We run trial plots and small orchards, where students and agronomists check the crop by hand and carry samples home.
We want a battery-driven field rover with a robot arm to take over that work.

1. Ten a year. A middle-priced machine: cost matters, but repair on the farm with hand tools matters more.
2. Fully laden, it must straddle a crop 600 mm high on a bed 600 mm wide. For low crops and for loading, its belly must come down to 250 mm or less.
3. With the arm folded it must pass a 1.45 m gap and a 1.8 m high door at any ride height. Empty, it may weigh 400 kg at most.
4. The deck carries 100 kg.
5. Laden, it drives at 5 km/h between plots and 2 km/h over tall crop, turns on the spot and climbs 15% on soft soil. All its wheels stay down when one stands on a 60 mm ridge.
6. The arm handles 4.2 kg at 700 mm from its first axis, grips produce up to 80 mm across and approaches from above, the front or the side. Our other tools have an ISO 9409-1-50-4-M6 face.
7. One camera looks ahead, and another looks over the arm's work from at least 300 mm above the deck. We must be able to bolt on instruments of our own.
8. A 48 V supply, for four hours' work on a charge. Two people must be able to take the battery out with arm and wheels in place.
9. Emergency stops on the machine and on the operator's radio, to IEC 60204-1, halt it from full speed within 1 m.
10. Rain, mud and dust, at 5 to 35 °C.
11. The maker is a general machine builder with machining, sheet metal, welding, printing and electronics assembly, and outside suppliers for castings, mouldings, forgings, extrusions, gears and coatings.

**Design reasoning**

**Standing tall and crouching**

The belly has to move at least 350 mm with 100 kg on the deck, and that shapes the whole machine. I budget 350 kg empty. With the deck load and 4.2 kg in the gripper, that is 454 kg, or 1,114 N a wheel.

Vertical columns are the obvious lift. On a 190 mm tyre radius the axle lies 60 mm under the belly when low and 410 mm when high. With 150 mm of overlap a plain column is 560 mm long, so when low it stands about 146 mm above a body 354 mm deep, in the way of arm and load. I choose four swinging legs instead, 700 mm from pivot to axle, each with its own electric lift. They swing from 27.5 to 78.5 degrees from plumb, and the belly goes from 700 down to 218 mm with the suspension a third of the way in.

The price is the wheelbase, which shrinks from 1,472 mm low to 746 mm high. So the controller holds the speed to 0.8 m/s whenever the legs are under 50 degrees from plumb, which is a belly above about 530 mm.

I steer by skidding. Steered wheels would be kinder to the soil, but they add four pivots and four drives at the muddy end of the legs.

**What a leg must carry**

The worst case for the lift is a tall leg at peak wheel torque. 200 N m on a 0.19 m tyre gives 1,053 N at the ground, 0.81 m under the pivot: 854 N m. The weight adds 1,114 x 0.323 = 360 N m, so 1,214 N m in all. The lift pushes at 149 mm from the pivot there, which makes 8.1 kN against its 10 kN. Its screw locks itself, so it holds the height without power.

The leg is two 60 x 8 bars of S355, laser cut and welded to webs in a jig. At the lift's pin the bending from drive and weight is at most about 583 N m on 9,400 mm³, or 62 MPa. The hub is bored after welding, because the heat would pull a finished bore out of line.

Each lift hangs from a rocker on the leg's own pivot line. Inside the body a 130 mm lever leads the rocker's torque into an air shock with 30 mm of stroke. The air shrinks from about 72 to 12 cm³, so one fill serves every load and no compressor is needed. A hydraulic lock stiffens it for skid turns, hard pulls and arm work. The rocker's torque is highest with the leg about 47 degrees from plumb: 200 + 1,053 x 0.7 x cos 47° + 1,114 x 0.7 x sin 47° = 1,273 N m. Locked, the shock then sees 1,273 / 0.122 = 10.4 kN against 15.

The rocker shaft is 42CrMo4 with a 30 mm square at each end. Torsion in the inner one is 1,273,000 / (0.208 x 30³) = 227 MPa, against about 375 at yield for this tempered steel; mild steel would not take it. Fatigue at the square's sharp shoulder is still to be worked out. The leg turns on the shaft's 40 mm stub. I estimate 549 N m of bending there in a laden skid turn: 87 MPa nominal, and about 155 at the 4 mm radius.

Shaft and inner upright are dowelled together with holes reamed through both. That makes three tight dowels fit, but the two must be replaced as a pair.

**Wheel drives**

Climbing 15% on soil with 10% rolling resistance takes 4,456 x 0.25 x 0.19 / 4 = 53 N m a wheel. Skid turning rules instead: I estimate 112 to 160 N m. A 3.6 N m servo motor through a 40 to 1 hypoid box at 0.92 gives 132 N m, of which the box is rated for 130, with a 200 N m peak. A worm at 0.7 would give 101 rated, less than even an easy turn needs. At 500 degrees a second the rover does 1.66 m/s, or 6 km/h.

**A frame for ten a year**

A welded frame would be stiffer, but every new instrument would mean drilling it. I use 40 mm slotted aluminium profile, sawn, tapped and bolted. Its slots take panel screws anywhere, and the gantry at the rear is the user's mounting rail. Its crossbar stands 368 mm above the deck and carries the second camera.

I keep the rockers' bearings out of the thin profile. They sit in pairs of 10 mm steel plates 70 mm apart, tied across the body. One turned sleeve per shaft locates both plates and holds both dry bushes.

The flat covers are 2 mm aluminium, laser cut and powder coated. Their cut edges, and the nose's, are rounded by about 0.3 mm before coating, because square ones would be sharp where hands go. Those that come off sit on 5 mm foam, squeezed to 3 by spacers. Those that stay are bonded with foam tape.

**The arm**

Picking from above, from the front and from the side needs six axes. I build them from two joint sizes, three large and three small, so spares stay few. The links are 425 and 392 mm, which puts the wrist 817 mm from the shoulder.

With the tool stretched out the fruit hangs at 1.10 m, so 4.2 kg takes 45 N m. With the arm's own weight I estimate 126 N m. The large motor gives 2.3 x 100 x 0.65 = 150 N m, and the strain wave reducer allows 140 mean. It is rated for 87 nominal, so long work at full stretch shortens its life. The wrists need an estimated 14 to 16 N m of 24.

The housings are hollow barrels with a side neck. Thirty large ones a year repay a sand casting pattern but not a die, and milling the crossing hollows from solid would be slow. The caps are printed in nylon. The gripper is bought: 140 N at 0.5 friction on two pads holds 140 N against 41, and it opens 100 mm.

**Power, cables and stopping**

The 51.2 V, 100 Ah pack weighs 43 kg and lies low in the middle. It slides forward on acetal strips to a stop after about 610 mm, where its front grips are free. Two people hold it there, undo the two stop screws and draw it clear. Nose, nose brackets and front panel must come off first, which is the price of a sealed front.

Leg cables leave by grommets in the side panels and hang in loops. The arm's leads run through its hollow joints from board to board. Each kind of supply and signal has its own plug.

A stop trips a two-channel relay. The wheels ramp down at 2 m/s², so the rover stops in 1.66² / 4 = 0.69 m. One second after the trip the contactors drop and the brakes close.

**Building and mending**

The frame is bolted round the leg carriers, and its ends stay open until the shelves are in. Shelves with their electrics, side panels, rockers, battery, lids and gantry follow, then legs, wheels, floor, end panels and hatches. The arm's joints are built on the bench and joined from the foot outward. Both hatches come off with arm, gantry and legs in place.

**Check against the brief**

- Crop 600 x 600 mm: met. The belly stands at 642 mm even with the shocks fully shut, and about 710 mm is clear between the legs.
- Belly at 250 mm or less: met, at 218 with the shocks a third in and lower under its own weight. Laden at the lowest setting I estimate only 27 mm of bump travel left.
- Gap and door: met, 1,286 mm wide and at most 1,570 high.
- Mass: met at 350 kg, by estimate; weigh the first one.
- Deck load: met for the lifts, at 8.1 kN of 10. The legs' side bending and twist in skid turns, and their welds' fatigue, have to be worked out; the sheet deck is to be load-tested.
- Speeds: met on the level, 6 km/h with the belly under 530 mm and 2.9 km/h above. Whether the lower speed downhill still allows 2 km/h over tall crop is to be checked.
- Slope: met for torque, but missed so far for braking downhill on tall legs. It could pitch over there, so the controller must hold a lower speed downhill, worked out from the weighed centre of gravity first. Then the braking is to be tested, and the grip uphill on soft soil.
- Turning on the spot: within peak torque but above the rated value in heavy soil, so the controller must limit how long a turn lasts. That time is to be worked out for motor and gearbox, then tested for heat.
- Ridge of 60 mm: met by calculation, with the shocks unlocked. Each wheel takes up a quarter, 15 mm. On tall legs and empty, two shocks reach full length after about 9 mm, and the other two take up the rest.
- Arm load, reach and grip: met by calculation for motors, reducers and gripper; lasting heavy work waits for the drive board's test below, and for the reducers' life at 700 mm, to be worked out from their 87 N m. The poses from above, the front and the side, clear of the rover, aren't worked out yet. The tool face is to the standard.
- Cameras and instruments: met for the look ahead and for instruments, missed for the look over the arm's work. The gantry takes instruments, and its camera stands 368 mm up. But at 700 mm reach the nose hides whatever lies more than about 160 mm below the deck, and the arm itself stands in the view. Lower work is left to the front camera. That needs a third camera, on a post at a front corner of the deck and at least 300 mm up, which will cost the arm some of its sweep, and a computer with one more camera socket. Which corner sees the grip past the arm, and how much sweep is left, has to be worked out.
- Supply and four hours: 51.2 V nominal. I estimate 620 W at 2 km/h, which gives 7 hours from 90% of the pack; to be tested on soil.
- Battery removal: met for the way out; the lift, with 21.5 kg each, has still to be assessed.
- Stopping: 0.69 m, plus the way run during the delay of relay and logic controller. All delays together, by radio with the signal's, must stay under 0.18 s, which is to be tested. If the logic controller fails to ramp, the rover runs 1.66 m before the contactors drop: a miss, until a device is added that watches the ramp and drops them early. A button at the rear alone would leave whoever stands by the arm with only the radio. So a second one stands on the deck's front left corner and trips the same two channels. That the stop circuit conforms to IEC 60204-1 is still to be assessed.
- Weather: to be tested.
- Repair with hand tools: partly met. Frame, wheels and hatches are bolted. The lifts hang on pressed pins with end screws, and driving those out by hand has to be tried. The arm's bonded and pressed joints need a workshop. On the farm, whole joints and links are swapped at their screwed necks, from a set of spares that comes with the rover: a base joint, the piece from shoulder to elbow, a forearm, two short wrist joints, because their built-in leads differ in length, and a long one. The set has still to be priced in. Shoulder joint, upper arm and elbow joint go as one piece, because the leads between them are laid in before the drives.
- Cost: not costed; a priced parts list must show whether it is middle-priced.

The weakest spot is the large joints' drive board. I estimate its switches at up to 171 °C against 150, in 45 °C air and at 25.9 A, though the motor is rated at 15 and peaks at 20. So the board's program holds the current to the motor's 20 A peak: even if the heat fell only in step with it, that is 45 + (171 - 45) x 20 / 25.9 = 142 °C. It must still be measured before the arm does lasting heavy work. The current-sensing tracks there and on the leg board need the same look.

**Next steps**

The model that follows has no third camera and no ramp watch yet, and 1 to 5 hold up its release.

1. Set the downhill speed.
2. Measure the drive board at its current limit, and the current-sensing tracks.
3. Place the third camera.
4. Work out the legs in skid turns, and the fatigue of legs and rocker shafts.
5. Add the ramp watch.
6. Price the spares.

design.py (build123d, millimetres) builds the pieces and their assembly, and ends with product, the parts list, where each made piece names the folder of its shop programs. Its other words: bodies: what moves as one, the first standing still; joins: how the copies of a body hold; joints: a tree, each at 0 in the pose drawn; stops: copies that meet at the end of a range; loops: pins that close a linkage; couples: gears, screws, belts and cables; rolls: how it runs on the floor; cables: drawn only; order: each copy with the way it comes from, and how far; show: about six seconds of the product at work; along: threaded on before the wire is fixed; carries: the load of its use; yearly: how many are made in a year; spec: the ratings, loads, sizes and flows of such a product; drives: what moves each axis; tools: tool points with their payload; tolerances: datums, sizes and fits that matter, by piece. Part 1 of 5:

FILE: design.py
"""Four-legged field robot with lifting legs, a gantry and a six-axis arm. The nose points to -y."""

import functools
import math
from collections import defaultdict
from types import SimpleNamespace

from build123d import *


# ---- Body. Heights count from the top of the lid.
BODY_W, BODY_L, BODY_H = 700, 1400, 354
SKIN = 2  # panel thickness
PROFILE, PROFILE_R, PROFILE_CORE = 40, 4, 6.8  # slotted profile 40 x 40, slot 8, core for M8
SLOT_W, SLOT_LIP, SLOT_DEEP, SLOT_ROOM = 8.2, 4.5, 12.2, 20
END_THREAD = 26  # M8 in the ends of the profiles
SEAL_W, SEAL_T, SEAL_GAP, SEAL_PAD = 20, 5, 3, 26  # foam gasket of each panel that comes off: wide, free, squeezed, and across at a screw
TAPE_W, SIDE_GAP = 32, 1  # foam tape bonds the panels that stay on: the sides over this gap, the lids over the gasket's
SPACER_D, SPACER_ROOM = 14, 13.5  # each panel screw tightens on a spacer, which sets the gap; the foam grips it while the panel is off
CLAD = SKIN + SEAL_GAP
RAIL_X, END_Y = (BODY_W - PROFILE) / 2 - SKIN - SIDE_GAP, (BODY_L - PROFILE) / 2 - CLAD  # centre lines of the frame
TOP_Z, LOW_Z = -CLAD - PROFILE / 2, CLAD + PROFILE / 2 - BODY_H
MID_Z = -BODY_H / 2
RAIL_L, CROSS_L, POST_L = 2 * END_Y - PROFILE, 2 * RAIL_X - PROFILE, TOP_Z - LOW_Z - PROFILE
CUBE_WALL = 5
SCREW_INSET, POST_INSET = 60, 55  # panel screws, from the corners of the body: along the rails, and along the posts
FLOOR_ROWS, END_ROWS = 9, 5  # screws along the floor's sides, and along its ends and the rear panel
SLIT, SLIT_INSET = (4, 28), 82  # upright slits in the side and front panels, over the posts; tape or gasket shuts them from behind
ANGLE_W, ANGLE_T = 30, 3  # the angle of ribs and ledges
RIB_L, TAIL_RIB_L, RIB_PLAY, FRONT_RIB_UP = 600, 540, 2, 121  # a bonded rib presses the gasket along each edge that has no screws
SIDE_RIB_Y, SIDE_RIB_UP, SIDE_RIB_L, SIDE_RIB_HOLE = 175, 85, 220, 17  # two screws in the side panel, on each side of the rockers
SEAM, MIDDLE_SEAM = 1, -203  # between the deck's two hatches
FRONT_SEAM, REAR_SEAM, NOTCH_X, NOTCH_Y = -404, 438, 303.5, 341.5  # between them and the lids under arm and gantry
SEAM_BEAM_Y, SEAM_SCREW_X = -195, 240
FRONT_HATCH_SCREW_Y, REAR_HATCH_SCREW_Y, TAIL_SCREW_X = (-378, -232), range(-172, 315, 162), 285
LEDGE_SCREWS, HATCH_PAD = 54, (400, 30)  # ledges carry the rear hatch's gasket round the gantry's feet; pads on the ties carry its load
PORT_D, PORT_Y, PORT_Z = 56, 548, -128  # cable openings in the side panels
PORT_WAYS = ((15, -2, -16), (6, 17, -6), (8, -16, 2))  # motor, encoder and actuator cable: diameter, outward and up from the middle
STOP_HOLE, STOP_Z = 22.3, -90  # the holes in the rear panel
FRONT_STOP_AT = (265, -636)  # the second stop button, in the lid between the front cross member and the arm's first beam
KEY_X, CHARGE_X, AERIAL_X = -100, -190, 190  # beside the stop button
VENT_X, VENT_Z, VENT_HOLE, VENT_W, VENT_SCREWS, VENT_THREAD = 150, -220, 112, 150, 130, 8  # in the rear panel
VENT_DEPTHS = {"Filter fan": 40, "Outlet filter": 12}
LID_BEAM_Y, SHELF_BEAM_Y = 430, -280  # under the rear seam and under the battery's way
GLAND_D, GLAND_L, GLAND_AF, GLAND_BORE = 16, 8, 20, 6  # M16 gland of the gantry camera's cable
CAMERA_PORT_X, CAMERA_PORT_Z, CAMERA_PORT_T = -175, -110, 3  # the stereo camera's socket in the front panel

# ---- Nose
NOSE_DEPTH, NOSE_TOP, NOSE_SLOPE, NOSE_GAP, CHEEK_GAP = 102, 50, 90, 4, 14
NOSE_BEND = 3
NOSE_SCREW_X, NOSE_SCREW_Z = (272, 298), -300
WINDOW, WINDOW_HOLE, WINDOW_Z, WINDOW_T = 100, 101.2, -176, 3
EYE_W, EYE_H, EYE_X, EYE_UP = 27, 31, 25, 12  # the window's two openings
STUD_X, STUD_UP = 60, 36
CAMERA_W, CAMERA_H, CAMERA_D, CAMERA_SCREW_X = 94, 30, 37, 20
BRACKET_T, BRACKET_X, BRACKET_FLANGE = 3, 250, 64
BRACKET_REAR, BRACKET_FRONT = (-345, -9), (-316, -105)  # heights of its two flanges
HOOK_X, HOOK_W, HOOK_DROP, HOOK_PLAY = 263, 20, 6.5, 0.8  # the nose hangs behind the front flanges

# ---- Gantry
GANTRY_Y, GANTRY_H, BAR_Z = 363, 492, 368
BRACE_RISE, BRACE_SEAT = 170, 8.5
BRACE_L = BRACE_RISE * math.sqrt(2)
BAR_HOLE_D, BAR_HOLE_IN = 7, 36  # cross holes near the ends of the crossbar
GANTRY_PORT_X, GANTRY_PORT_Y = 290, 480
SHIM_IN, SHIM_OVER = 10, 20  # the shims under the gantry: inward from the rail's middle, and past each bolt
TABLET_AT, TABLET_TURN = (13, 463), 12

# ---- Leg carriers, inside the body
PIVOT_Y, PIVOT_Z = 50, -243
CARRIER_T, CARRIER_GAP, TIE_Y = 10, 70, 110
OUTER_X = RAIL_X - PROFILE / 2  # outer face of the outer plate
INNER_X = OUTER_X - 2 * CARRIER_T - CARRIER_GAP  # inner face of the inner plate
TIE_L = 2 * INNER_X
SHAFT_D, SHAFT_BUSH_D, SHAFT_BUSH_L, BUSH_FLANGE_D, BUSH_FLANGE = 40, 44, 26, 53, 2  # flanged PTFE-lined bush, ISO 3547
SLEEVE_D, SLEEVE_SPIGOT, SPIGOT_PLAY = 66, 56, 0.03  # one sleeve carries both bushes of a shaft and locates both plates
RUN, PRESS, BOND = 0.06, 0.07, 0.05  # running play, interference and glue line, on the diameter
CLOSE_IN, END_PLAY = 0.04, 0.8  # a bush's bore shrinks as it is pressed in; play along a pivot
LEVER_L, LEVER_HUB, LEVER_HUB_T, LEVER_T, LEVER_END = 130, 72, 32, 12, 40
SQUARE, BROACH_PILOT, SQUARE_LEAD = 30, 1, 1
SHOULDER_D, SHOULDER_BLEND, BUSH_BLEND = 54, 3.5, 4  # where the shaft stands against its outer bush
SHOCK_Y, SHOCK_UP = 175, 153  # the shock's upper eye, from the middle and above the pivot
SHOCK_FREE, SHOCK_STROKE, SHOCK_EYE, SHOCK_EYE_W = 200, 30, 15, 14
SHOCK_D, SHOCK_PISTON, SHOCK_ROD, SHOCK_LOCK = 56, 50, 30, (52, -42)  # the lock valve's lead, outward and up from the upper eye
SHOCK_CHAMBER, SHOCK_FILL, SHOCK_VALVE = (36, 12), 7, (20, -26)  # the room left over the piston when shut; bar when fully out; the air valve, from the upper eye
SHOCK_POST, POST_D, POST_SPIGOT, POST_THREADS = 24, 32, 20, (13, 10)  # M10 in its back, M6 in its tip

# ---- Rockers and legs
LEG_X, LEG_W, LEG_L = 416, 92, 700  # middle plane, width, pivot to axle
LEG_ANGLE = 33  # from plumb
BAR_W, BAR_BOSS, BAR_T, WEB_T = 60, 72, 8, 5
LEG_WEB, LEG_TIE, LEG_GUSSET = (55, 255), (478, 538), 120  # from the pivot
RIB_Y, CLIP_AT = 21, 512  # the ribs' inner face from the leg's middle; the cable clip from the pivot
HUB_D, LEG_BUSH_D, LEG_BUSH_L, LEG_BUSH_FLANGE, LEG_BUSH_FLANGE_D = 55, 45, 25, 3.5, 50
STUB_D, STUB_BLEND, STUB_ROOM = 40, 4, 4.5  # the leg's pivot, its radius at the flange for 550 N m to and fro in skid turns, and the upright's chamfer over it
FOOT_W, FOOT_L, FOOT_T = 100, 104, 10
ROCKER_L, ROCKER_LEAN, ROCKER_GAP = 358, 16.5, 100
UPRIGHT_W, UPRIGHT_T, UPRIGHT_TAPER, INNER_BOSS, OUTER_BOSS = 30, 10, 200, 92, 76
ROCKER_WEB_AT, ROCKER_WEB_H, ROCKER_WEB_T, ROCKER_WEB_PITCH = 175, 60, 12, 36
FLANGE_D, FLANGE_T, FLANGE_PCD, FLANGE_DOWEL = 84, 12, 68, (8, 20)  # the rocker shaft's flange
UPRIGHT_HUB_D, UPRIGHT_HUB_L, UPRIGHT_SEAT = 58, 32, 52  # welded into the outer upright
ROCKER_HOLE, SEAL_LIP = 92, 1.4  # the seal in the side panel, and its grip on the flange
FLANGE_X = LEG_X - ROCKER_GAP / 2 - UPRIGHT_T
LEVER_X = INNER_X - BUSH_FLANGE - END_PLAY / 2  # the lever's back
DRAW = 0.8  # a shaft ends this far inside the hub that its end screw clamps
SHAFT_IN = FLANGE_X - LEVER_X + LEVER_HUB_T - DRAW  # from the flange's face to the inner end
PIN_D, PIN_PRESS, SPACER_BORE, ROD_PIN_AT = 16, 0.04, 16.2, 450
SHAFT_THREAD, PIN_THREAD, WEB_THREAD, AXLE_THREAD = 26, 17, 13, 20  # depths
ACTUATOR_IN, ACTUATOR_STROKE, ACTUATOR_ROD, ACTUATOR_LUG, ACTUATOR_OFFSET = 550, 200, 30, 24, 72
ACTUATOR_COVER, ACTUATOR_CASE, ACTUATOR_MOTOR, ACTUATOR_NOSE, ACTUATOR_END = 44, 100, 240, 420, 450  # from the top eye

# ---- Wheel drives
INPUT_OFFSET, GEARBOX_W, GEARBOX_R, GEARBOX_TOP, GEARBOX_FLANGE = 50, 85, 60, 84, 112  # hypoid gearbox, size 050
GEARBOX_FEET, GEARBOX_RATIO = (70, 80), 40
BAR_L = LEG_L - GEARBOX_TOP - FOOT_T
MOTOR_FLANGE, MOTOR_W, MOTOR_L, MOTOR_PCD, MOTOR_PLUG = 112, 104, 245, 130, 226
MOTOR_JOINTS, MOTOR_SOCKET_H = (24, 150, 200), 20  # where end shield, stator, brake and encoder cover meet
MOTOR_SOCKETS = {"motor": -14, "encoder": 17}  # side by side on the encoder cover
MOTOR_SCREW_PCD = 96  # the screws of the encoder cover
AXLE_D, AXLE_COLLAR, HUB_BORE = 25, 36, 30
AXLE_KEY, HUB_KEY, AXLE_KEY_AT = (8, 7, 50), (8, 7, 40), 10  # DIN 6885 A
WHEEL_X, TYRE_R, TYRE_W, LUG_H, LUGS = 568, 190, 150, 16, 12  # tyre 15 x 6.00-6
RIM_R, RIM_LIP, RIM_W, RIM_DISC, WHEEL_PCD, WHEEL_PILOT = 76, 89, 114, 4, 80, 50  # 6 inch rim
HUB_FACE = WHEEL_X - LEG_X - RIM_DISC / 2  # from the leg's middle plane
HUB_BACK, HUB_END, HUB_FLANGE_D, HUB_FLANGE_T = HUB_FACE - 48, HUB_FACE + 6, 104, 12
HUB_KEY_AT = HUB_BACK + 26
LID_Z = TYRE_R + LEG_L * math.cos(math.radians(LEG_ANGLE)) - PIVOT_Z

# ---- Battery and electrics
BATTERY_W, BATTERY_L, BATTERY_H = 300, 400, 230
EAR_X, EAR_W, EAR_T, EAR_HOLES, EAR_END = 126, 34, 4, (-246, 212), 12  # thumb screws hold the front ears; the rear ones slide under two studs
HOLD_DOWN_D, HOLD_DOWN_HEAD = 15, 3
BATTERY_SOCKETS = {"plus": (112, "plus"), "minus": (72, "minus"), "CAN": (30, "bus"), "key": (-30, "switch"), "charging": (-66, "charge")}  # x and kind
BATTERY_SOCKET_Z, GRIP_Y, GRIP_Z = 180, 130, 150
LUG_Y, LUG_OUT, LUG_L, LUG_Z = 40, 6, 24, (19, 37)
TRAY_T, TRAY_L, TRAY_SIDE, TRAY_BEND, TRAY_SCREW_X = 5, 450, 50, 6, 80
TRAY_W = BATTERY_W + 2 * (TRAY_BEND + TRAY_T + 1)
SHELF_Z = LOW_Z + PROFILE / 2
SHELF_T, SHELF_FROM, SHELF_TO, SHELF_SCREW_Y = 5, 232, 654, (260, 620)
TONGUE_W, TONGUE_TO, TONGUE_SCREW_X = 380, 694, 80  # the front shelf runs on over the front cross member
STRIP_W, STRIP_T, STRIP_FROM, STRIP_TO, STRIP_SCREW_Y = 40, 5, -664, 198, (-640, -470, -330, -170, 0, 170)
GUIDE_IN, GUIDE_OUT, GUIDE_H, GUIDE_FLARE, GUIDE_MOUTH = BATTERY_W / 2 + 2, 176, 20, -605, 171  # the guides open from 304 to 342 at the mouth
GUIDE_SCREW_X, GUIDE_SCREW_Y, BATTERY_STOP_Y = 165, (-560, -440, -320), -590
BATTERY_Z = SHELF_Z + TRAY_T + STRIP_T
UNIT_FOOT, UNIT_EAR = 3, 12
SOCKETS = {  # diameter, height, and the angle from the wide keyway to the narrow one: a plug fits its own kind only
    "plus": (26, 22, 90), "minus": (26, 22, 180),  # one pole, 8 mm pin, 200 A, for 35 mm2
    "motor": (23, 14, 90),  # 60 A, for 4 x 6 mm2 and the brake's pair
    "power": (20, 14, 90), "24 V": (20, 14, 150), "arm": (20, 14, 210), "charge": (20, 14, 270),  # two poles, 60 A, for 6 mm2; power is the 48 V rail
    "feed plus": (16, 10, 90), "feed minus": (16, 10, 180),  # one pole of the battery, 12 A
    "12 V": (14, 10, 270),  # two poles, 12 A
    "bus": (12, 10, 60), "data": (12, 10, 120), "encoder": (12, 10, 180), "switch": (12, 10, 240), "safety": (12, 10, 300), "aerial": (8, 10, 180),
}
UNITS = {  # width, length, height, rows of sockets with their kinds, places
    "Wheel driver": (96, 160, 60, [{"motor": "motor", "encoder": "encoder", "supply": "power", "CAN in": "bus", "CAN out": "bus"}], [(-250, -320), (250, -320), (-250, 500), (250, 500)]),
    "Computer": (110, 134, 60, [{"supply": "12 V", "stereo camera": "data", "gantry camera": "data", "logic": "data"}], [(-238, -480)]),
    "Radio receiver": (50, 80, 20, [{"stop": "safety", "logic": "data", "aerial": "aerial"}], [(268, 365)]),
    "Fuse holder": (44, 110, 40, [{"control": "feed plus", "out": "plus", "in": "plus"}], [(202, -465)]),
    "Contactor": (64, 130, 70, [{"in": "plus", "coils": "safety", "out": "plus"}], [(270, -475)]),
    "Safety relay": (46, 110, 90, [{"button": "safety", "radio": "safety", "logic": "switch"}, {"supply": "12 V", "front button": "safety", "contactors": "safety"}], [(202, -592)]),
    "Control converter": (64, 104, 32, [{"computer": "12 V", "relay": "12 V", "logic": "12 V"}, {"minus": "feed minus", "plus": "feed plus"}], [(266, -598)]),
    "Lift converter": (96, 200, 50, [{"in": "power", "out": "24 V"}], [(-148, 545)]),
    "Logic controller": (84, 200, 75, [{"arm": "data", "rear right lock": "switch", "front right lock": "switch", "computer": "data", "inertial": "data", "legs": "bus", "fan": "switch"},
                                       {"rear left lock": "switch", "front left lock": "switch", "supply": "12 V", "wheels": "bus", "radio": "data", "relay": "switch"}], [(70, 545)]),
    "Distribution block": (70, 200, 45, [{"lift": "power", "arm": "power", "front right": "power", "rear right": "power"},
                                         {"minus": "minus", "plus": "plus", "control": "feed minus", "front left": "power", "rear left": "power"}], [(158, 545)]),
    "Inertial unit": (44, 64, 22, [{"logic": "data"}], [(-262, 365)]),
    "Arm controller": (451, 168, 150, [{"arm power": "arm", "arm bus": "bus", "logic": "data", "supply": "power"}], [(0, 324)]),
}
LEG_BOARD, LEG_BOARD_AT, BOARD_T, LEG_BOARD_POST = (110, 150), (-36, 545), 1.6, 10
LEG_BOARD_HOLES = [(x, y) for x in (-50, 0, 50) for y in (-70, 0, 70) if x or y]
LEG_BOARD_POWER, LEG_BOARD_BUS = (18, 64), (-24, -66)
LEG_BOARD_LEGS = (88, 48)  # its four actuator sockets

# ---- Arm
ARM_Y = -497
ARM_PLATE_W, ARM_PLATE_L, ARM_PLATE_T, ARM_PLATE_SCREW_X, ARM_PLATE_THREAD, ARM_PORT = 190, 160, 33, 75, 20, 50
BEAM_Y = [ARM_Y + way * (ARM_PLATE_L + PROFILE) / 2 for way in (-1, 1)]
BASE_D, BASE_H, BASE_RIM, BASE_PCD, BASE_HOLE, BASE_TURN = 149, 99, 18, 132, 8.5, 30
SCALLOP_D, SCALLOP_R = 20, 69
BASE_DOWEL, BASE_DOWEL_PCD, BASE_DOWEL_IN, DOWEL_PLAY = (8, 20), 132, 8, 0.1  # two dowels clock the foot
BASE_RING, BASE_RING_SEAT = (106, 3), (112, 2.3)  # O-ring under the foot
LINK_PIN, LINK_PIN_AT = (4, 12), 11  # a spring pin clocks each bonded end of a tube
UPPER_ARM, FOREARM, ELBOW_OFFSET, LONG_NECK, TOOL_L = 425, 392, 67.5, 79.5, 53
SHOULDER_ANGLE, FOREARM_ANGLE, WRIST_ANGLE = -1, 161, 182  # above the level line to the front
JOINT_GAP, RIM_SLOPE, CAST_WALL, NECK_BLEND, GASKET_T, GASKET_GAP = 0.5, 22, 4.5, 2, 3, 2
ELBOW_SOCKET, ELBOW_SOCKET_D, ELBOW_SOCKET_L, TRIM_W = 80, 94, 22, 6
TOOL_FACE_D, TOOL_PCD, TOOL_RECESS, TOOL_BOSS = 63, 50, 31.5, 6.5  # ISO 9409-1-50-4-M6
ADAPTER_T, ADAPTER_SINK, ADAPTER_THREAD, DOWEL_SLIP, GRIPPER_SCREWS = 14, (10.5, 7), 8, 6 + DOWEL_PLAY, (52, 14)
GRIPPER_SOCKET = (10, 6)
GRIP_DRIVE, GRIP_GUIDE, GRIP_LINK, GRIP_ANGLE, GRIP_OPEN = (24, 92), (9, 106), 55, 35, 65

# Joint modules: z runs from the housing's mouth to its cap
LARGE = SimpleNamespace(
    name="Large", d=121, neck_d=119, axis=63, neck=74, rim=99.5, cap=127, cap_slope=9, cap_r=12, band=12, band_d=117,
    spigot=106, spigot_play=0.1, spigot_l=12.5, radials=8, radial_at=6.5, radial_l=12, screw=4,
    seat=14, flange_d=115, flange_t=9, pcd=102, bolts=12, bolt="Cap screw", bolt_l=20, front_d=90, body_d=90, body_l=27.5, out_z=21, out_d=76, out_pcd=57, out_l=10,  # strain wave unit, size 25
    hollow=29, shaft_d=35, input_d=42, input_l=33.5,
    stator_d=85, stack=23, winding=5, stator_bore=63, stator_rim=2.2, rotor_bore=51, stack_z=48.5,  # frameless motor 85 x 23
    carrier_t=4, carrier_d=95, carrier_back=91, ring_d=96, ring_l=13, wall_z=77.5, back_z=85.5, lead_r=36.5,
    bearing=(30, 42, 7), socket_d=54, shaft_bore=23, tail_d=28, tube=(24, 16), tube_bearing=(20, 27, 4), tube_bearing_z=66,
    brake_d=64, brake_t=11, brake_pcd=56, brake_screw=16, ring_od=44, post=3, post_pcd=76, posts=(16, 8, 5), cap_washer=6, board_d=98, board_flat=45, board_hole=24,
    plugs={"tube power": (-12, 0, 0), "neck power": (37, 0, 0), "tube bus": (0, 17, 270), "neck bus": (36, 14, 0),  # the mouths on the board: x, y, and the way they face
           "motor": (18.4, -21.5, 180), "thermistor": (-26, -30, 180), "brake": (-36, 16, 180), "encoder": (0, 40, 90)},
    motor_lead=2.2, cable_x=50, link=(86, 3), collar=30, plug=30)
SMALL = SimpleNamespace(
    name="Small", d=81, neck_d=79, axis=46.5, neck=53, rim=71.5, cap=104, cap_slope=5, cap_r=10, band=8, band_d=77,
    spigot=68, spigot_play=0.06, spigot_l=11.5, radials=6, radial_at=4.5, radial_l=10, screw=3,
    seat=11, flange_d=76, flange_t=7, pcd=69, bolts=8, bolt="Button screw", bolt_l=16, front_d=54, body_d=60, body_l=26, out_z=19, out_d=45, out_pcd=35, out_l=8,  # strain wave unit, size 17
    hollow=19, shaft_d=25, input_d=27, input_l=32,
    stator_d=50, stack=14, winding=3.5, stator_bore=35, stator_rim=1.6, rotor_bore=26, stack_z=45,  # frameless motor 50 x 14
    carrier_t=3, carrier_d=63, carrier_back=62, ring_d=63.5, ring_l=11, wall_z=63.5, back_z=69, lead_r=23,
    bearing=(20, 27, 4), socket_d=33, shaft_bore=16, tail_d=19, tube=(17, 12), tube_bearing=(15, 21, 4), tube_bearing_z=53,
    brake_d=44, brake_t=7, brake_pcd=38, brake_screw=12, ring_od=32, post=2.5, post_pcd=56, posts=(12, 8, 6), cap_washer=5, board_d=66, board_flat=29.5, board_hole=13,
    plugs={"tube power": (-9, 0, 0), "neck power": (22.5, 0, 0), "tube bus": (0, 12.5, 270), "neck bus": (22, 12.5, 0),
           "motor": (-14, -16, 180), "thermistor": (-12, -26.5, 180), "brake": (-23, 12.5, 180), "encoder": (0, 29, 90)},
    motor_lead=1.6, cable_x=34.2, link=(76, 2.5), collar=6, plug=22)
BAND_STRETCH = 0.022
SUNK_UNDER = 0.2  # the heads round a neck lie this far under the band
RING_T, RING_GAP, RING_SCREW, RING_SCREW_L, RING_SCREW_ANGLE = 4, 0.5, 2.5, 6, 150  # the encoder rings, and the set screw in each
CAP_WALL, REDUCER_RATIO = 2, 100
CAP_SCREW_L, CAP_WASHER_T = 6, 0.5  # a sealing washer shuts each screw's well
LIP_SEAL_W, LIP_SEAL_BACK, LIP_SEAL_PRESS, LIP_PRESS = 2.7, 2.1, 0.1, 0.3  # the seal in each mouth: inward from its seat, deep, tight on the diameter, and its lip's bend
BEARING_PRESS = 0.012  # on the diameter, on both seats of a bearing with C3 clearance
ROTOR_OVER, DOG_D, DOG_L = 0.5, 2, 1.5  # the magnets' overhang; the dog points that drive the wave generator
LEAD_ANGLE, LEAD_SLOT = 207, (16, 7)  # the motor's plug passes this slot in the carrier
LEADS = {"power": 2.2, "bus": 2, "thermistor": 1, "brake": 1.2, "encoder": 1}  # thicknesses
PLUG_OUT, PLUG_UP = 5, 2.6  # a plug's length beyond its socket, and its height over the board

# ---- Standard parts
PITCH = {2.5: 0.45, 3: 0.5, 4: 0.7, 5: 0.8, 6: 1, 8: 1.25, 10: 1.5, 12: 1.75}
CORE = {2.5: 2.05, 3: 2.5, 4: 3.3, 5: 4.2, 6: 5, 8: 6.8, 10: 8.5, 12: 10.2}
CLEAR = {2.5: 2.9, 3: 3.4, 4: 4.5, 5: 5.5, 6: 6.6, 8: 9, 10: 11, 12: 13.5}
HEAD = {2.5: 4.5, 3: 5.5, 4: 7, 5: 8.5, 6: 10, 8: 13, 10: 16, 12: 18}
KEY_AF = {2.5: 2, 3: 2.5, 4: 3, 5: 4, 6: 5, 8: 6, 10: 8, 12: 10}
BUTTON = {2.5: (4.7, 1.35), 3: (5.7, 1.65), 4: (7.6, 2.2), 5: (9.5, 2.75), 6: (10.5, 3.3), 8: (14, 4.4), 10: (17.5, 5.5)}
HEXAGON = {4: (7, 2.8), 10: (16, 6.4), 12: (18, 7.5)}
WASHER = {(6, 22): 2, (8, 24): 2, (10, 40): 5, (12, 50): 6}
SUNK = 2.24  # ISO 10642 head, times the thread
KEY_SEAT = {8: (4, 3.3)}  # DIN 6885 keyway depth in shaft and hub
BREAK = 0.5  # lead-in on turned edges and bores
CLINCH_HOLE = 8.7  # self-clinching nut M6
THUMB_HEAD, THUMB_COLLAR = (24, 5), (12, 10)  # DIN 464 M6

UP, DOWN = (Align.CENTER, Align.CENTER, Align.MIN), (Align.CENTER, Align.CENTER, Align.MAX)
X, Y, Z = Vector(1, 0, 0), Vector(0, 1, 0), Vector(0, 0, 1)
BOTH = (-1, 1)


# ================================================================ Features that many pieces share
def at(origin, z, x=None):
    """A place whose z points along z."""
    return Location(Plane(origin, x_dir=x, z_dir=z))


def polar(radius, angle):
    return radius * math.cos(math.radians(angle)), radius * math.sin(math.radians(angle))


def circle_of(pcd, count, start=0):
    return [polar(pcd / 2, start + k * 360 / count) for k in range(count)]


def corners(w, l):
    return [(i * w / 2, j * l / 2) for i in BOTH for j in BOTH]


def mirrored(*half):
    """An outline from its half at +x."""
    return [*half, *[(-x, y) for x, y in reversed(half)]]


def spread(reach, count):
    return [reach * (2 * k / (count - 1) - 1) for k in range(count)]


def bore(d, depth):
    Cylinder(d / 2, depth, align=DOWN, mode=Mode.SUBTRACT)


def seat(d, depth):
    """A bore with a lead-in."""
    add(turned([(0, -depth), (d / 2, -depth), (d / 2, -BREAK), (d / 2 + 2 * BREAK, BREAK), (0, BREAK)]), mode=Mode.SUBTRACT)


def pilot_depth(m, depth):
    return depth + 3 * PITCH[m]


def tapped(m, depth):
    """A blind thread, with its core hole drilled on."""
    bore(m, depth)
    bore(CORE[m], pilot_depth(m, depth))


def countersunk(m, depth):
    head, hole = SUNK * m / 2, CLEAR[m] / 2
    add(turned([(0, -depth), (hole, -depth), (hole, hole - head), (head + 1.5, 1.5), (0, 1.5)]), mode=Mode.SUBTRACT)


def broken(profile, edge=BREAK):
    """A turned section, (r, z) anticlockwise, with a chamfer on each square outside corner."""
    out = []
    for a, b, c in zip(profile[-1:] + profile, profile, profile[1:] + profile):
        before, after = Vector(b) - Vector(a), Vector(c) - Vector(b)
        size = min(edge, 0.3 * before.length, 0.3 * after.length)
        if b[0] > 0 and before.normalized().cross(after.normalized()).Z > 0.99 and size >= 0.2:
            size = round(size, 1)
            out += [tuple(Vector(b) - before.normalized() * size)[:2], tuple(Vector(b) + after.normalized() * size)[:2]]
        else:
            out.append(b)
    return out


def spin(profile, mode=Mode.ADD, blends=None):
    """Revolves a section (r, z) about z. blends: a radius for some of its corners."""
    with BuildSketch(Plane.XZ) as section:
        Polygon(*profile, align=None)
        for point, radius in (blends or {}).items():
            fillet(section.vertices().sort_by_distance(point)[0], radius)
    revolve(section.sketch, Axis.Z, mode=mode)


def turned(profile):
    with BuildPart() as piece:
        spin(profile)
    return piece.part


def sleeve(outer, inner, low, high):
    return [(inner / 2, low), (outer / 2, low), (outer / 2, high), (inner / 2, high)]


def flanged(flange, thick, outer, inner, length):
    """A flange below z = 0 and a sleeve above it."""
    return [(inner / 2, -thick), (flange / 2, -thick), (flange / 2, 0), (outer / 2, 0), (outer / 2, length), (inner / 2, length)]


def shaft_keyway(d, key, z):
    width, _, length = key
    with BuildSketch(Plane((d / 2 - KEY_SEAT[width][0], 0, z), x_dir=Z, z_dir=X)) as seat:
        SlotOverall(length, width)
    extrude(seat.sketch, width, mode=Mode.SUBTRACT)


def hub_keyway(d, width):
    Box(d / 2 + KEY_SEAT[width][1], width, 400, align=(Align.MIN, Align.CENTER, Align.CENTER), mode=Mode.SUBTRACT)


def square_hole(across):
    """Broached through a pilot bore."""
    Box(across, across, 400, mode=Mode.SUBTRACT)


def strip(points, thick, radius, plane):
    """The section of a bent sheet whose outside runs through points, anticlockwise."""
    ways = [(Vector(b) - Vector(a)).normalized() for a, b in zip(points, points[1:])]
    lefts = [Vector(-way.Y, way.X) for way in ways]
    inside = [Vector(p) + (a + b) * thick / (1 + a.dot(b)) for p, a, b in zip(points, lefts[:1] + lefts, lefts + lefts[-1:])]
    with BuildSketch(plane) as section:
        with BuildLine():
            FilletPolyline(*points, radius=radius + thick)
            FilletPolyline(*inside, radius=radius)
            Line(points[0], inside[0])
            Line(points[-1], inside[-1])
        make_face()
    return section.sketch


# ================================================================ Standard parts
def shank(m, length):
    spin([(0, -length), (0.4 * m, -length), (m / 2, 0.1 * m - length), (m / 2, 0), (0, 0)])


def socket(across, top, depth):
    with BuildSketch(Plane.XY.offset(top)) as key:
        RegularPolygon(across / 2, 6, major_radius=False)
    extrude(key.sketch, -depth, mode=Mode.SUBTRACT)


def make_cap_screw(m, length):
    with BuildPart() as screw:
        shank(m, length)
        spin([(0, 0), (HEAD[m] / 2, 0), (HEAD[m] / 2, 0.9 * m), (HEAD[m] / 2 - 0.1 * m, m), (0, m)])
        socket(KEY_AF[m], m, 0.55 * m)
    return screw.part


def make_button_screw(m, length):
    d, h = BUTTON[m]
    with BuildPart() as screw:
        shank(m, length)
        spin([(0, 0), (d / 2, 0), (d / 2, 0.15 * h), (0.42 * d, 0.55 * h), (0.25 * d, h), (0, h)])
        socket(0.62 * m, h, 0.6 * h)
    return screw.part


def make_sunk_screw(m, length):
    with BuildPart() as screw:
        shank(m, length)
        Cone(m / 2, SUNK * m / 2, (SUNK - 1) * m / 2, align=DOWN)
        socket(0.62 * m, 0, 0.4 * m)
    return screw.part


def make_hexagon_bolt(m, length):
    with BuildPart() as bolt:
        shank(m, length)
        with BuildSketch():
            RegularPolygon(HEXAGON[m][0] / 2, 6, major_radius=False)
        extrude(amount=HEXAGON[m][1])
    return bolt.part


def make_set_screw(m, length):
    with BuildPart() as screw:
        shank(m, length)
        socket(m / 2, 0, 0.4 * length)
    return screw.part


def make_dog_screw(m, length):
    with BuildPart() as screw:
        spin([(0, -length), (DOG_D / 2, -length), (DOG_D / 2, DOG_L - length), (m / 2, DOG_L - length), (m / 2, 0), (0, 0)])
        socket(m / 2, 0, 0.3 * length)
    return screw.part


def make_thumb_screw(length):
    (head, rim), (collar, rise) = THUMB_HEAD, THUMB_COLLAR
    with BuildPart() as screw:
        shank(6, length)
        spin(broken([(0, 0), (collar / 2, 0), (collar / 2, rise), (head / 2, rise), (head / 2, rise + rim), (0, rise + rim)]))
    return screw.part


def make_washer(m, outside):
    return turned(sleeve(outside, 1.05 * m, 0, WASHER[m, outside]))


def make_standoff(m, length):
    with BuildPart() as post:
        with BuildSketch():
            RegularPolygon(m / 2 + 1.2, 6, major_radius=False)
        extrude(amount=length)
        shank(m, 5)
        with Locations((0, 0, length)):
            bore(m, min(length - 0.6, 6))
    return post.part


def make_key(width, height, length):
    with BuildPart() as key:
        with BuildSketch():
            SlotOverall(length, width)
        extrude(amount=height)
    return key.part


def make_slot_nut():
    with BuildPart() as nut:
        with BuildSketch(Plane.YZ.offset(-8)):
            Polygon((-6.75, 0), (-6.75, -4), (-4.35, -6.4), (4.35, -6.4), (6.75, -4), (6.75, 0), (3.9, 0), (3.9, 1.2), (-3.9, 1.2), (-3.9, 0), align=None)
        extrude(amount=22)
        with Locations((9, 0, -5.7)):
            Sphere(2)  # the sprung ball that keeps it where it is put
        Hole(3)
    return nut.part


def make_clinch_nut():
    return turned([(3, -0.9), (4.35, -0.9), (4.35, 0), (5.5, 0), (5.5, 4), (3, 4)])


def make_window_stud():
    return turned([(0, 0), (2, 0), (2, 11.5), (1.55, 12), (0, 12)])


def make_lock_nut():
    with BuildPart() as nut:
        with BuildSketch():
            RegularPolygon(3.5, 6, major_radius=False)
        extrude(amount=3.2)
        Cylinder(3.3, 5, align=UP)
        Hole(2)
    return nut.part


def make_gland():
    with BuildPart() as gland:
        with BuildSketch():
            RegularPolygon(GLAND_AF / 2, 6, major_radius=False)
        extrude(amount=14)
        spin([(0, -GLAND_L), (GLAND_D / 2, -GLAND_L), (GLAND_D / 2, 14), (9.5, 14), (9, 18), (6, 21), (0, 21)])
        Hole(GLAND_BORE / 2)
    return gland.part


def make_gland_nut():
    with BuildPart() as nut:
        with BuildSketch(Plane.XY.offset(-SKIN)):
            RegularPolygon(GLAND_AF / 2 + 1, 6, major_radius=False)
        extrude(amount=-5)
        Hole(GLAND_D / 2)
    return nut.part


def make_rocker_seal():
    """Sits in the side panel like a grommet; its lip runs on the rocker shaft's flange."""
    hole, bore, lip = ROCKER_HOLE / 2, FLANGE_D / 2 + 0.5, (FLANGE_D - SEAL_LIP) / 2
    return turned([(bore, -2), (hole + 2, -2), (hole + 2, 0), (hole, 0), (hole, SKIN), (hole + 2, SKIN), (hole + 2, SKIN + 2), (bore, SKIN + 2), (lip, SKIN + 1), (bore, 0)])


def make_base_ring():
    inside, cord = BASE_RING
    with BuildPart() as ring:
        Torus((inside + cord) / 2, cord / 2)
    return ring.part


def make_port_grommet():
    hole, flange, thick = PORT_D / 2, PORT_D / 2 + 3, 4
    with BuildPart() as grommet:
        spin(broken([(0, -thick), (flange, -thick), (flange, 0), (hole, 0), (hole, SKIN), (flange, SKIN), (flange, SKIN + thick), (0, SKIN + thick)], 1))
        for d, y, z in PORT_WAYS:
            with Locations((y, z)):
                Hole(d / 2)
    return grommet.part


# Grease nipple, DIN 71412 A
NIPPLE_D = 6  # thread, major diameter
NIPPLE_DEEP = 5.5  # length of the thread
NIPPLE_AF = 7  # hexagon, across flats
NIPPLE_BODY = 3  # height of the hexagon
NIPPLE_ANGLE = 0  # the head's lean from the thread's axis
NIPPLE_Z = 3  # height at which the head's axis leaves the thread's
NIPPLE_OUT = 0  # along the head's axis to its foot
NIPPLE_HEAD = 6.5  # diameter of the head's bead, which the coupler grips


def make_grease_nipple():
    lean = math.radians(NIPPLE_ANGLE)
    along = (math.sin(lean), 0, math.cos(lean))
    with BuildPart() as nipple:
        Cylinder(NIPPLE_D / 2, NIPPLE_DEEP, align=(Align.CENTER, Align.CENTER, Align.MAX))
        chamfer(nipple.edges().group_by(Axis.Z)[0], 0.6)
        with BuildSketch():
            RegularPolygon(NIPPLE_AF / 2, 6, major_radius=False, rotation=30)  # a flat faces +x
        extrude(amount=NIPPLE_BODY)
        with BuildSketch(Plane(origin=(0, 0, NIPPLE_Z), x_dir=(along[2], 0, -along[0]), z_dir=(0, -1, 0))):  # half the head
            f = NIPPLE_OUT
            Polygon((0, 0), (3, 0), (3, f), (2.45, f + 1.4), (2.45, f + 2.8), (NIPPLE_HEAD / 2, f + 3.8), (NIPPLE_HEAD / 2, f + 4.9), (1.6, f + 7.5), (0, f + 7.5), align=None)
        revolve(axis=Axis((0, 0, NIPPLE_Z), along))
        with Locations(Plane(origin=(0, 0, NIPPLE_Z), x_dir=(along[2], 0, -along[0]), z_dir=along).offset(NIPPLE_OUT + 7.5)):
            Cylinder(1, 1, mode=Mode.SUBTRACT)
            with Locations((0, 0, -0.9)):
                Sphere(0.9)  # the ball that closes it
        with Locations((0, 0, -NIPPLE_DEEP)):
            Cylinder(1.25, NIPPLE_DEEP + NIPPLE_Z, align=(Align.CENTER, Align.CENTER, Align.MIN), mode=Mode.SUBTRACT)
    return nipple.part


def make_dowel(d, length):
    return turned(broken([(0, 0), (d / 2, 0), (d / 2, length), (0, length)]))


def make_spring_pin():
    d, length = LINK_PIN
    return turned(broken(sleeve(d + PIN_PRESS, 0.6 * d, -length, 0), 0.3))


def make_corner_cube():
    with BuildPart() as cube:
        Box(PROFILE, PROFILE, PROFILE)
        for way in (X, Y, Z):
            with Locations(at(way * PROFILE / 2, way)):
                bore(15, PROFILE - CUBE_WALL)
                bore(CLEAR[8], PROFILE)
    return cube.part


# ================================================================ Frame and gantry
@functools.cache
def profile_section():
    face, floor = PROFILE / 2, PROFILE / 2 - SLOT_DEEP
    half = [(face + 1, SLOT_W / 2), (face - SLOT_LIP, SLOT_W / 2), (face - SLOT_LIP, SLOT_ROOM / 2), (12.5, SLOT_ROOM / 2), (floor, 5.3)]
    with BuildSketch() as section:
        RectangleRounded(PROFILE, PROFILE, PROFILE_R)
        with PolarLocations(0, 4):
            Polygon(*half, *[(x, -y) for x, y in reversed(half)], align=None, mode=Mode.SUBTRACT)
        Circle(PROFILE_CORE / 2, mode=Mode.SUBTRACT)
        with GridLocations(30, 30, 2, 2):
            Circle(2.8, mode=Mode.SUBTRACT)
    return section.sketch


def profile_bar(length, ends=BOTH, bolts=()):
    """A length of profile along z, with M8 in its ends and bolt holes sunk from +x to the slot's floor."""
    extrude(profile_section(), length / 2, both=True)
    for way in ends:
        with Locations(at(Z * way * length / 2, Z * way)):
            bore(8, END_THREAD)
    for z in bolts:
        with Locations(at((PROFILE / 2, 0, z), X)):
            bore(14, SLOT_DEEP)
            bore(CLEAR[8], PROFILE)


TOP_RAIL_BOLTS, LOW_RAIL_BOLTS = (*BEAM_Y, SEAM_BEAM_Y, -TIE_Y, TIE_Y, LID_BEAM_Y), (SHELF_BEAM_Y, -TIE_Y, TIE_Y)
BEAM_BOLTS, GANTRY_BOLTS = (-ARM_PLATE_SCREW_X, ARM_PLATE_SCREW_X), (BAR_Z - GANTRY_H / 2,)
DRIVER_HOLE = at((0, PROFILE / 2, GANTRY_Y), Y)  # the driver reaches the gantry's bolt through the bottom rail and the shelf
BAR_HOLES = [at((PROFILE / 2, 0, way * (CROSS_L / 2 - BAR_HOLE_IN)), X) for way in BOTH]


def make_top_rail():
    with BuildPart() as rail:
        profile_bar(RAIL_L, bolts=TOP_RAIL_BOLTS)
        with Locations(*[at((0, way * PROFILE / 2, GANTRY_Y), Y * way) for way in BOTH]):  # from both sides, so that one rail serves left and right
            bore(14, SLOT_DEEP)
            bore(CLEAR[8], PROFILE)
    return rail.part


def make_bottom_rail():
    with BuildPart() as rail:
        profile_bar(RAIL_L, bolts=LOW_RAIL_BOLTS)
        with Locations(DRIVER_HOLE):
            bore(CLEAR[8], PROFILE)
    return rail.part


def make_cross_member():
    with BuildPart() as member:
        profile_bar(CROSS_L)
    return member.part


def make_gantry_bar():
    with BuildPart() as member:
        profile_bar(CROSS_L)
        with Locations(*BAR_HOLES):
            bore(BAR_HOLE_D, PROFILE)
    return member.part


def make_arm_beam():
    with BuildPart() as beam:
        profile_bar(CROSS_L, bolts=BEAM_BOLTS)
    return beam.part


def make_corner_post():
    with BuildPart() as post:
        profile_bar(POST_L)
    return post.part


def make_tie_beam():
    with BuildPart() as beam:
        profile_bar(TIE_L)
    return beam.part


def make_gantry_post():
    with BuildPart() as post:
        profile_bar(GANTRY_H, ends=(-1,), bolts=GANTRY_BOLTS)
    return post.part


def brace_end(way):
    """The middle of a mitred end; z points from its face into the brace."""
    return at((0, 0, way * BRACE_L / 2), (1, 0, -way), Y)


def make_gantry_brace():
    with BuildPart() as brace:
        profile_bar(BRACE_L + 2 * PROFILE, ends=())
        for way in BOTH:
            with Locations(brace_end(way)):
                Box(200, 200, 100, align=DOWN, mode=Mode.SUBTRACT)
                Cylinder(CLEAR[6] / 2, PROFILE, align=UP, mode=Mode.SUBTRACT)
                with Locations((0, 0, BRACE_SEAT)):
                    Cylinder(6, PROFILE, align=UP, mode=Mode.SUBTRACT)
    return brace.part


PLATE_EDGE_HOLES = [at((x, way * ARM_PLATE_L / 2, TOP_Z + SKIN), Y * way) for x in BEAM_BOLTS for way in BOTH]
BASE_DOWELS = circle_of(BASE_DOWEL_PCD, 2, BASE_TURN + 45)


def make_arm_plate():
    with BuildPart() as plate:
        Box(ARM_PLATE_W, ARM_PLATE_L, ARM_PLATE_T, align=DOWN)
        bore(ARM_PORT, ARM_PLATE_T)
        with PolarLocations(BASE_PCD / 2, 4, BASE_TURN):
            tapped(8, ARM_PLATE_THREAD)
        with Locations(*PLATE_EDGE_HOLES):
            tapped(8, ARM_PLATE_THREAD)
        with Locations(*BASE_DOWELS):
            bore(BASE_DOWEL[0], ARM_PLATE_T)
    return plate.part


# ================================================================ Panels
EDGE_X, EDGE_Y, EDGE_UP = BODY_W / 2 - SCREW_INSET, BODY_L / 2 - SCREW_INSET, BODY_H / 2 - POST_INSET
RAIL_UP = TOP_Z - MID_Z
LID_SCREWS, REAR_LID_SCREWS = (mirrored((RAIL_X, end * EDGE_Y), (EDGE_X, end * END_Y)) for end in BOTH)
FRONT_HATCH_SCREWS = mirrored(*[(RAIL_X, y) for y in FRONT_HATCH_SCREW_Y])
SEAM_SCREWS, TAIL_SCREWS = [(x, SEAM_BEAM_Y) for x in spread(SEAM_SCREW_X, 3)], mirrored((TAIL_SCREW_X, LID_BEAM_Y))
REAR_HATCH_SCREWS = mirrored(*[(RAIL_X, y) for y in REAR_HATCH_SCREW_Y]) + SEAM_SCREWS + TAIL_SCREWS
FLOOR_SCREWS = mirrored(*[(RAIL_X, y) for y in spread(EDGE_Y, FLOOR_ROWS)]) + [(x, end * END_Y) for end in BOTH for x in spread(EDGE_X, END_ROWS)]
SIDE_SCREWS, SIDE_RIB_SCREWS = corners(2 * EDGE_Y, 2 * RAIL_UP) + corners(2 * END_Y, 2 * EDGE_UP), corners(2 * SIDE_RIB_Y, 2 * SIDE_RIB_UP)
FRONT_SCREWS = corners(2 * EDGE_X, 2 * RAIL_UP) + corners(2 * RAIL_X, 2 * EDGE_UP)
REAR_SCREWS = mirrored(*[(RAIL_X, z) for z in spread(EDGE_UP, 3)]) + [(x, up * RAIL_UP) for up in BOTH for x in spread(EDGE_X, END_ROWS)]
BRACE_Y = GANTRY_Y + PROFILE / 2 + BRACE_RISE
VENTS = [(way * VENT_X, VENT_Z - MID_Z) for way in BOTH]

# The deck: a lid under the arm, two hatches over the electrics, and a lid under the gantry
(LID_END, FRONT_HATCH_FROM), (FRONT_HATCH_TO, REAR_HATCH_FROM), (REAR_HATCH_TO, REAR_LID_FROM), (TAIL_X, WING_X), (TAIL_Y, WING_Y) = (
    (seam - SEAM / 2, seam + SEAM / 2) for seam in (FRONT_SEAM, MIDDLE_SEAM, REAR_SEAM, NOTCH_X, NOTCH_Y))
LID = mirrored((BODY_W / 2, -BODY_L / 2), (BODY_W / 2, LID_END))
FRONT_HATCH = mirrored((BODY_W / 2, FRONT_HATCH_FROM), (BODY_W / 2, FRONT_HATCH_TO))
REAR_HATCH = mirrored((BODY_W / 2, REAR_HATCH_FROM), (BODY_W / 2, TAIL_Y), (TAIL_X, TAIL_Y), (TAIL_X, REAR_HATCH_TO))
REAR_LID = mirrored((WING_X, REAR_LID_FROM), (WING_X, WING_Y), (BODY_W / 2, WING_Y), (BODY_W / 2, BODY_L / 2))
LEDGE_FROM, LEDGE_TO = TAIL_Y - SEAL_W, LID_BEAM_Y - PROFILE / 2


def panel(width, height, screws):
    Box(width, height, SKIN, align=UP)
    with Locations(*screws):
        Hole(CLEAR[6] / 2)


def deck_panel(outline, screws):
    with BuildSketch() as flat:
        Polygon(*outline, align=None)
    extrude(flat.sketch, SKIN)
    with Locations(*screws):
        Hole(CLEAR[6] / 2)


def slits(post):
    width, length = SLIT
    with BuildSketch() as openings:
        with GridLocations(2 * post, BODY_H - 2 * SLIT_INSET, 2, 2):
            SlotOverall(length, width, rotation=90)
    extrude(openings.sketch, SKIN, mode=Mode.SUBTRACT)


def make_lid():
    with BuildPart() as lid:
        deck_panel(LID, LID_SCREWS)
        with Locations(FRONT_STOP_AT):
            Hole(STOP_HOLE / 2)
        with Locations((0, ARM_Y)):
            Hole(ARM_PORT / 2)
            with PolarLocations(BASE_PCD / 2, 4, BASE_TURN):
                Hole(CLEAR[8] / 2)
            with Locations(*BASE_DOWELS):
                Hole(CLEAR[8] / 2)
    return lid.part


def make_front_hatch():
    with BuildPart() as hatch:
        deck_panel(FRONT_HATCH, FRONT_HATCH_SCREWS)
    return hatch.part


def make_rear_hatch():
    with BuildPart() as hatch:
        deck_panel(REAR_HATCH, REAR_HATCH_SCREWS)
    return hatch.part


def make_rear_lid():
    with BuildPart() as lid:
        deck_panel(REAR_LID, REAR_LID_SCREWS + mirrored((RAIL_X, BRACE_Y)))
        with Locations(*mirrored((RAIL_X, GANTRY_Y))):
            Hole(CLEAR[8] / 2)
        with Locations((GANTRY_PORT_X, GANTRY_PORT_Y)):
            Hole(GLAND_D / 2 + 0.2)
    return lid.part


def make_floor_panel():
    with BuildPart() as floor:
        panel(BODY_W, BODY_L, FLOOR_SCREWS)
        with GridLocations(2 * EDGE_X - 80, 2 * EDGE_Y - 80, 2, 2):  # drains
            Hole(4)
    return floor.part

def make_side_panel():
    with BuildPart() as side:
        panel(BODY_L, BODY_H - 2 * SKIN, SIDE_SCREWS + SIDE_RIB_SCREWS)
        slits(END_Y)
        with Locations(*[(way * PORT_Y, PORT_Z - MID_Z) for way in BOTH]):
            Hole(PORT_D / 2)
        with Locations(*[(way * PIVOT_Y, PIVOT_Z - MID_Z) for way in BOTH]):
            Hole(ROCKER_HOLE / 2)
    return side.part


def make_front_panel():
    with BuildPart() as front:
        panel(BODY_W - 2 * SKIN, BODY_H - 2 * SKIN, FRONT_SCREWS)
        slits(RAIL_X)
        with Locations((CAMERA_PORT_X, CAMERA_PORT_Z - MID_Z)):
            Hole(STOP_HOLE / 2)
    return front.part


def make_rear_panel():
    with BuildPart() as rear:
        panel(BODY_W - 2 * SKIN, BODY_H - 2 * SKIN, REAR_SCREWS)
        with Locations(*[(-x, STOP_Z - MID_Z) for x in (0, KEY_X, CHARGE_X, AERIAL_X)]):
            Hole(STOP_HOLE / 2)
        with Locations((-KEY_X, STOP_Z - MID_Z)):  # notch for the key switch's lug
            Box(3.6, 13.1, 4 * SKIN, align=(Align.CENTER, Align.MIN, Align.CENTER), mode=Mode.SUBTRACT)
        with Locations(*VENTS):
            Box(VENT_HOLE, VENT_HOLE, 4 * SKIN, mode=Mode.SUBTRACT)
            with GridLocations(VENT_SCREWS, VENT_SCREWS, 2, 2):
                Hole(CLEAR[4] / 2)
    return rear.part


def angle_bar(length, holes=(), d=0):
    """Along z, with its heel on the axis and its legs along x and y."""
    with BuildSketch() as section:
        Rectangle(ANGLE_W, ANGLE_W, align=Align.MIN)
        with Locations((ANGLE_T, ANGLE_T)):
            Rectangle(ANGLE_W, ANGLE_W, align=Align.MIN, mode=Mode.SUBTRACT)
    extrude(section.sketch, length / 2, both=True)
    for place in holes:
        with Locations(place):
            bore(d, ANGLE_T)


SIDE_RIB_HOLES = [at((SIDE_RIB_HOLE, ANGLE_T, way * SIDE_RIB_UP), Y) for way in BOTH]
LEDGE_HOLES = [at((PROFILE / 2, ANGLE_T, way * LEDGE_SCREWS / 2), Y) for way in BOTH]


def make_panel_rib():
    with BuildPart() as rib:
        angle_bar(RIB_L)
    return rib.part


def make_tail_rib():
    """On the rear hatch, between the ledges."""
    with BuildPart() as rib:
        angle_bar(TAIL_RIB_L)
    return rib.part


def make_side_rib():
    with BuildPart() as rib:
        angle_bar(SIDE_RIB_L, SIDE_RIB_HOLES, CLINCH_HOLE)
    return rib.part


def make_hatch_ledge():
    with BuildPart() as ledge:
        angle_bar(LEDGE_TO - LEDGE_FROM, LEDGE_HOLES, CLEAR[6])
    return ledge.part


def make_hatch_pad():
    with BuildPart() as pad:
        with BuildSketch():
            RectangleRounded(*HATCH_PAD, 4)
        extrude(amount=SEAL_GAP)
    return pad.part


def make_spacer(gap):
    return turned(sleeve(SPACER_D, CLEAR[6], 0, gap))


def make_vent(depth):
    """A louvred hood over a filter mat, and a duct so deep behind the panel."""
    with BuildPart() as vent:
        with BuildSketch():
            RectangleRounded(VENT_W, VENT_W, 8)
        extrude(amount=14)
        chamfer(vent.edges().group_by(Axis.Z)[-1], 3)
        Box(VENT_HOLE - 1, VENT_HOLE - 1, depth, align=DOWN)
        with Locations((0, 0, 6)):
            bore(VENT_HOLE - 8, depth + 6)
        with Locations((0, 0, 10)), GridLocations(0, 12, 1, 8):
            Box(VENT_HOLE, 5, 20, rotation=(45, 0, 0), mode=Mode.SUBTRACT)
        with Locations(*[at((x, y, 0), -Z) for x, y in corners(VENT_SCREWS, VENT_SCREWS)]):
            bore(4, VENT_THREAD)
    return vent.part


# The gaskets are of soft EPDM foam, 20 kPa at a third's squeeze: 40% at the spacers, and over 25% between them
def gasket(width, height, screws):
    """A frame on the middle lines of four profiles, with pads round the spacers and over the corner cubes."""
    with BuildSketch() as outline:
        Rectangle(width + SEAL_W, height + SEAL_W)
        RectangleRounded(width - SEAL_W, height - SEAL_W, 2, mode=Mode.SUBTRACT)
        with Locations(*screws):
            Circle(SEAL_PAD / 2)
            Circle(SPACER_ROOM / 2, mode=Mode.SUBTRACT)
        with GridLocations(width, height, 2, 2):
            RectangleRounded(TAPE_W, TAPE_W, 2)
    extrude(outline.sketch, SEAL_T)


def make_floor_gasket():
    with BuildPart() as seal:
        gasket(2 * RAIL_X, 2 * END_Y, FLOOR_SCREWS)
    return seal.part


def make_front_gasket():
    with BuildPart() as seal:
        gasket(2 * RAIL_X, 2 * RAIL_UP, FRONT_SCREWS)
    return seal.part


def make_rear_gasket():
    with BuildPart() as seal:
        gasket(2 * RAIL_X, 2 * RAIL_UP, REAR_SCREWS)
    return seal.part


def hatch_gasket(outside, opening, hatch, screws):
    with BuildSketch() as outline:
        Polygon(*mirrored(*outside), align=None)
        Polygon(*mirrored(*opening), align=None, mode=Mode.SUBTRACT)
        with Locations(*screws):
            Circle(SEAL_PAD / 2)
            Circle(SPACER_ROOM / 2, mode=Mode.SUBTRACT)
        Polygon(*hatch, align=None, mode=Mode.INTERSECT)
    extrude(outline.sketch, SEAL_T)


SEAL_OUT, SEAL_IN = RAIL_X + SEAL_W / 2, RAIL_X - SEAL_W / 2


def make_front_hatch_gasket():
    with BuildPart() as seal:
        hatch_gasket([(SEAL_OUT, FRONT_HATCH_FROM), (SEAL_OUT, FRONT_HATCH_TO)], [(SEAL_IN, FRONT_HATCH_FROM + SEAL_W), (SEAL_IN, SEAM_BEAM_Y - PROFILE / 2)], FRONT_HATCH, FRONT_HATCH_SCREWS)
    return seal.part


def make_rear_hatch_gasket():
    with BuildPart() as seal:
        hatch_gasket([(SEAL_OUT, REAR_HATCH_FROM), (SEAL_OUT, TAIL_Y), (TAIL_X, TAIL_Y), (TAIL_X, REAR_HATCH_TO)],
                     [(SEAL_IN, REAR_HATCH_FROM + SEAL_W), (SEAL_IN, LEDGE_FROM), (TAIL_X - SEAL_W, LEDGE_FROM), (TAIL_X - SEAL_W, REAR_HATCH_TO - SEAL_W)], REAR_HATCH, REAR_HATCH_SCREWS)
        for screws, outward in ((SEAM_SCREWS, Align.MAX), (TAIL_SCREWS, Align.MIN)):  # these spacers stand in notches, outside the seal
            with Locations(*screws):
                Box(SPACER_ROOM, SEAL_W, SEAL_T, align=(Align.CENTER, outward, Align.MIN), mode=Mode.SUBTRACT)
    return seal.part


def tape(across, outside, openings, screws, thick):
    """On two profiles so far from the middle, and on those between them. outside, openings: from and to along y."""
    with BuildSketch() as outline:
        Polygon(*mirrored(*[(across + TAPE_W / 2, y) for y in outside]), align=None)
        for opening in openings:
            Polygon(*mirrored(*[(across - TAPE_W / 2, y) for y in opening]), align=None, mode=Mode.SUBTRACT)
        with Locations(*screws):
            Circle(SPACER_ROOM / 2, mode=Mode.SUBTRACT)
    extrude(outline.sketch, thick)


SHIM_Y, SHIM_L, SHIM_W = (GANTRY_Y + BRACE_Y) / 2, BRACE_Y - GANTRY_Y + 2 * SHIM_OVER, TAPE_W / 2 + SHIM_IN


def make_side_tape():
    out, inside = RAIL_UP + TAPE_W / 2, RAIL_UP - TAPE_W / 2
    with BuildPart() as bond:
        tape(END_Y, (-out, out), [(-inside, inside)], SIDE_SCREWS, SIDE_GAP)
    return bond.part


def make_lid_tape():
    bays = [(front + TAPE_W / 2, rear - TAPE_W / 2) for front, rear in zip((-END_Y, BEAM_Y[0]), BEAM_Y)]
    with BuildPart() as bond:
        tape(RAIL_X, (-END_Y - TAPE_W / 2, LID_END), bays, LID_SCREWS, SEAL_GAP)
    return bond.part


def make_rear_lid_tape():
    with BuildPart() as bond:
        tape(RAIL_X, (REAR_LID_FROM, END_Y + TAPE_W / 2), [(LID_BEAM_Y + TAPE_W / 2, END_Y - TAPE_W / 2)], REAR_LID_SCREWS, SEAL_GAP)
        with Locations(*mirrored((RAIL_X - SHIM_IN + SHIM_W / 2, SHIM_Y))):  # room for the shims
            Box(SHIM_W + 1, SHIM_L + 1, SEAL_GAP, align=UP, mode=Mode.SUBTRACT)
    return bond.part


def make_gantry_shim():
    """Takes the tape's place where the post and the brace are bolted through the rear lid."""
    with BuildPart() as shim:
        with Locations((SHIM_W / 2 - SHIM_IN, SHIM_Y)):
            Box(SHIM_W, SHIM_L, SEAL_GAP, align=UP)
        for y, m in ((GANTRY_Y, 8), (BRACE_Y, 6)):
            with Locations((0, y)):
                Hole(CLEAR[m] / 2)
    return shim.part


# The nose's outside in side view, (y, z) from the front of the body
NOSE_LINE = [(-NOSE_GAP, 0), (-NOSE_TOP, 0), (-NOSE_DEPTH, -NOSE_SLOPE), (-NOSE_DEPTH, -BODY_H), (-CHEEK_GAP, -BODY_H)]
NOSE_SCREWS = [(way * x, NOSE_SCREW_Z) for way in BOTH for x in NOSE_SCREW_X]
NOSE_STUDS = [(x, WINDOW_Z + z) for x, z in corners(2 * STUD_X, 2 * STUD_UP)]


def make_nose():
    with BuildPart() as nose:
        extrude(strip(NOSE_LINE, SKIN, NOSE_BEND, Plane.YZ), BODY_W / 2, both=True)
        with BuildSketch(Plane.XZ.offset(NOSE_DEPTH)):
            with Locations((0, WINDOW_Z)):
                RectangleRounded(WINDOW_HOLE, WINDOW_HOLE, 1)
            with Locations(*NOSE_SCREWS):
                Circle(CLEAR[6] / 2)
            with Locations(*NOSE_STUDS):
                Circle(2)
        extrude(amount=-SKIN, mode=Mode.SUBTRACT)
    return nose.part


BROW = math.atan2(NOSE_SLOPE, NOSE_DEPTH - NOSE_TOP)
NOSE_INSIDE, NOSE_KNEE = SKIN - NOSE_DEPTH, -NOSE_SLOPE - SKIN * math.tan(math.pi / 4 - BROW / 2)  # where the slope meets the face, inside
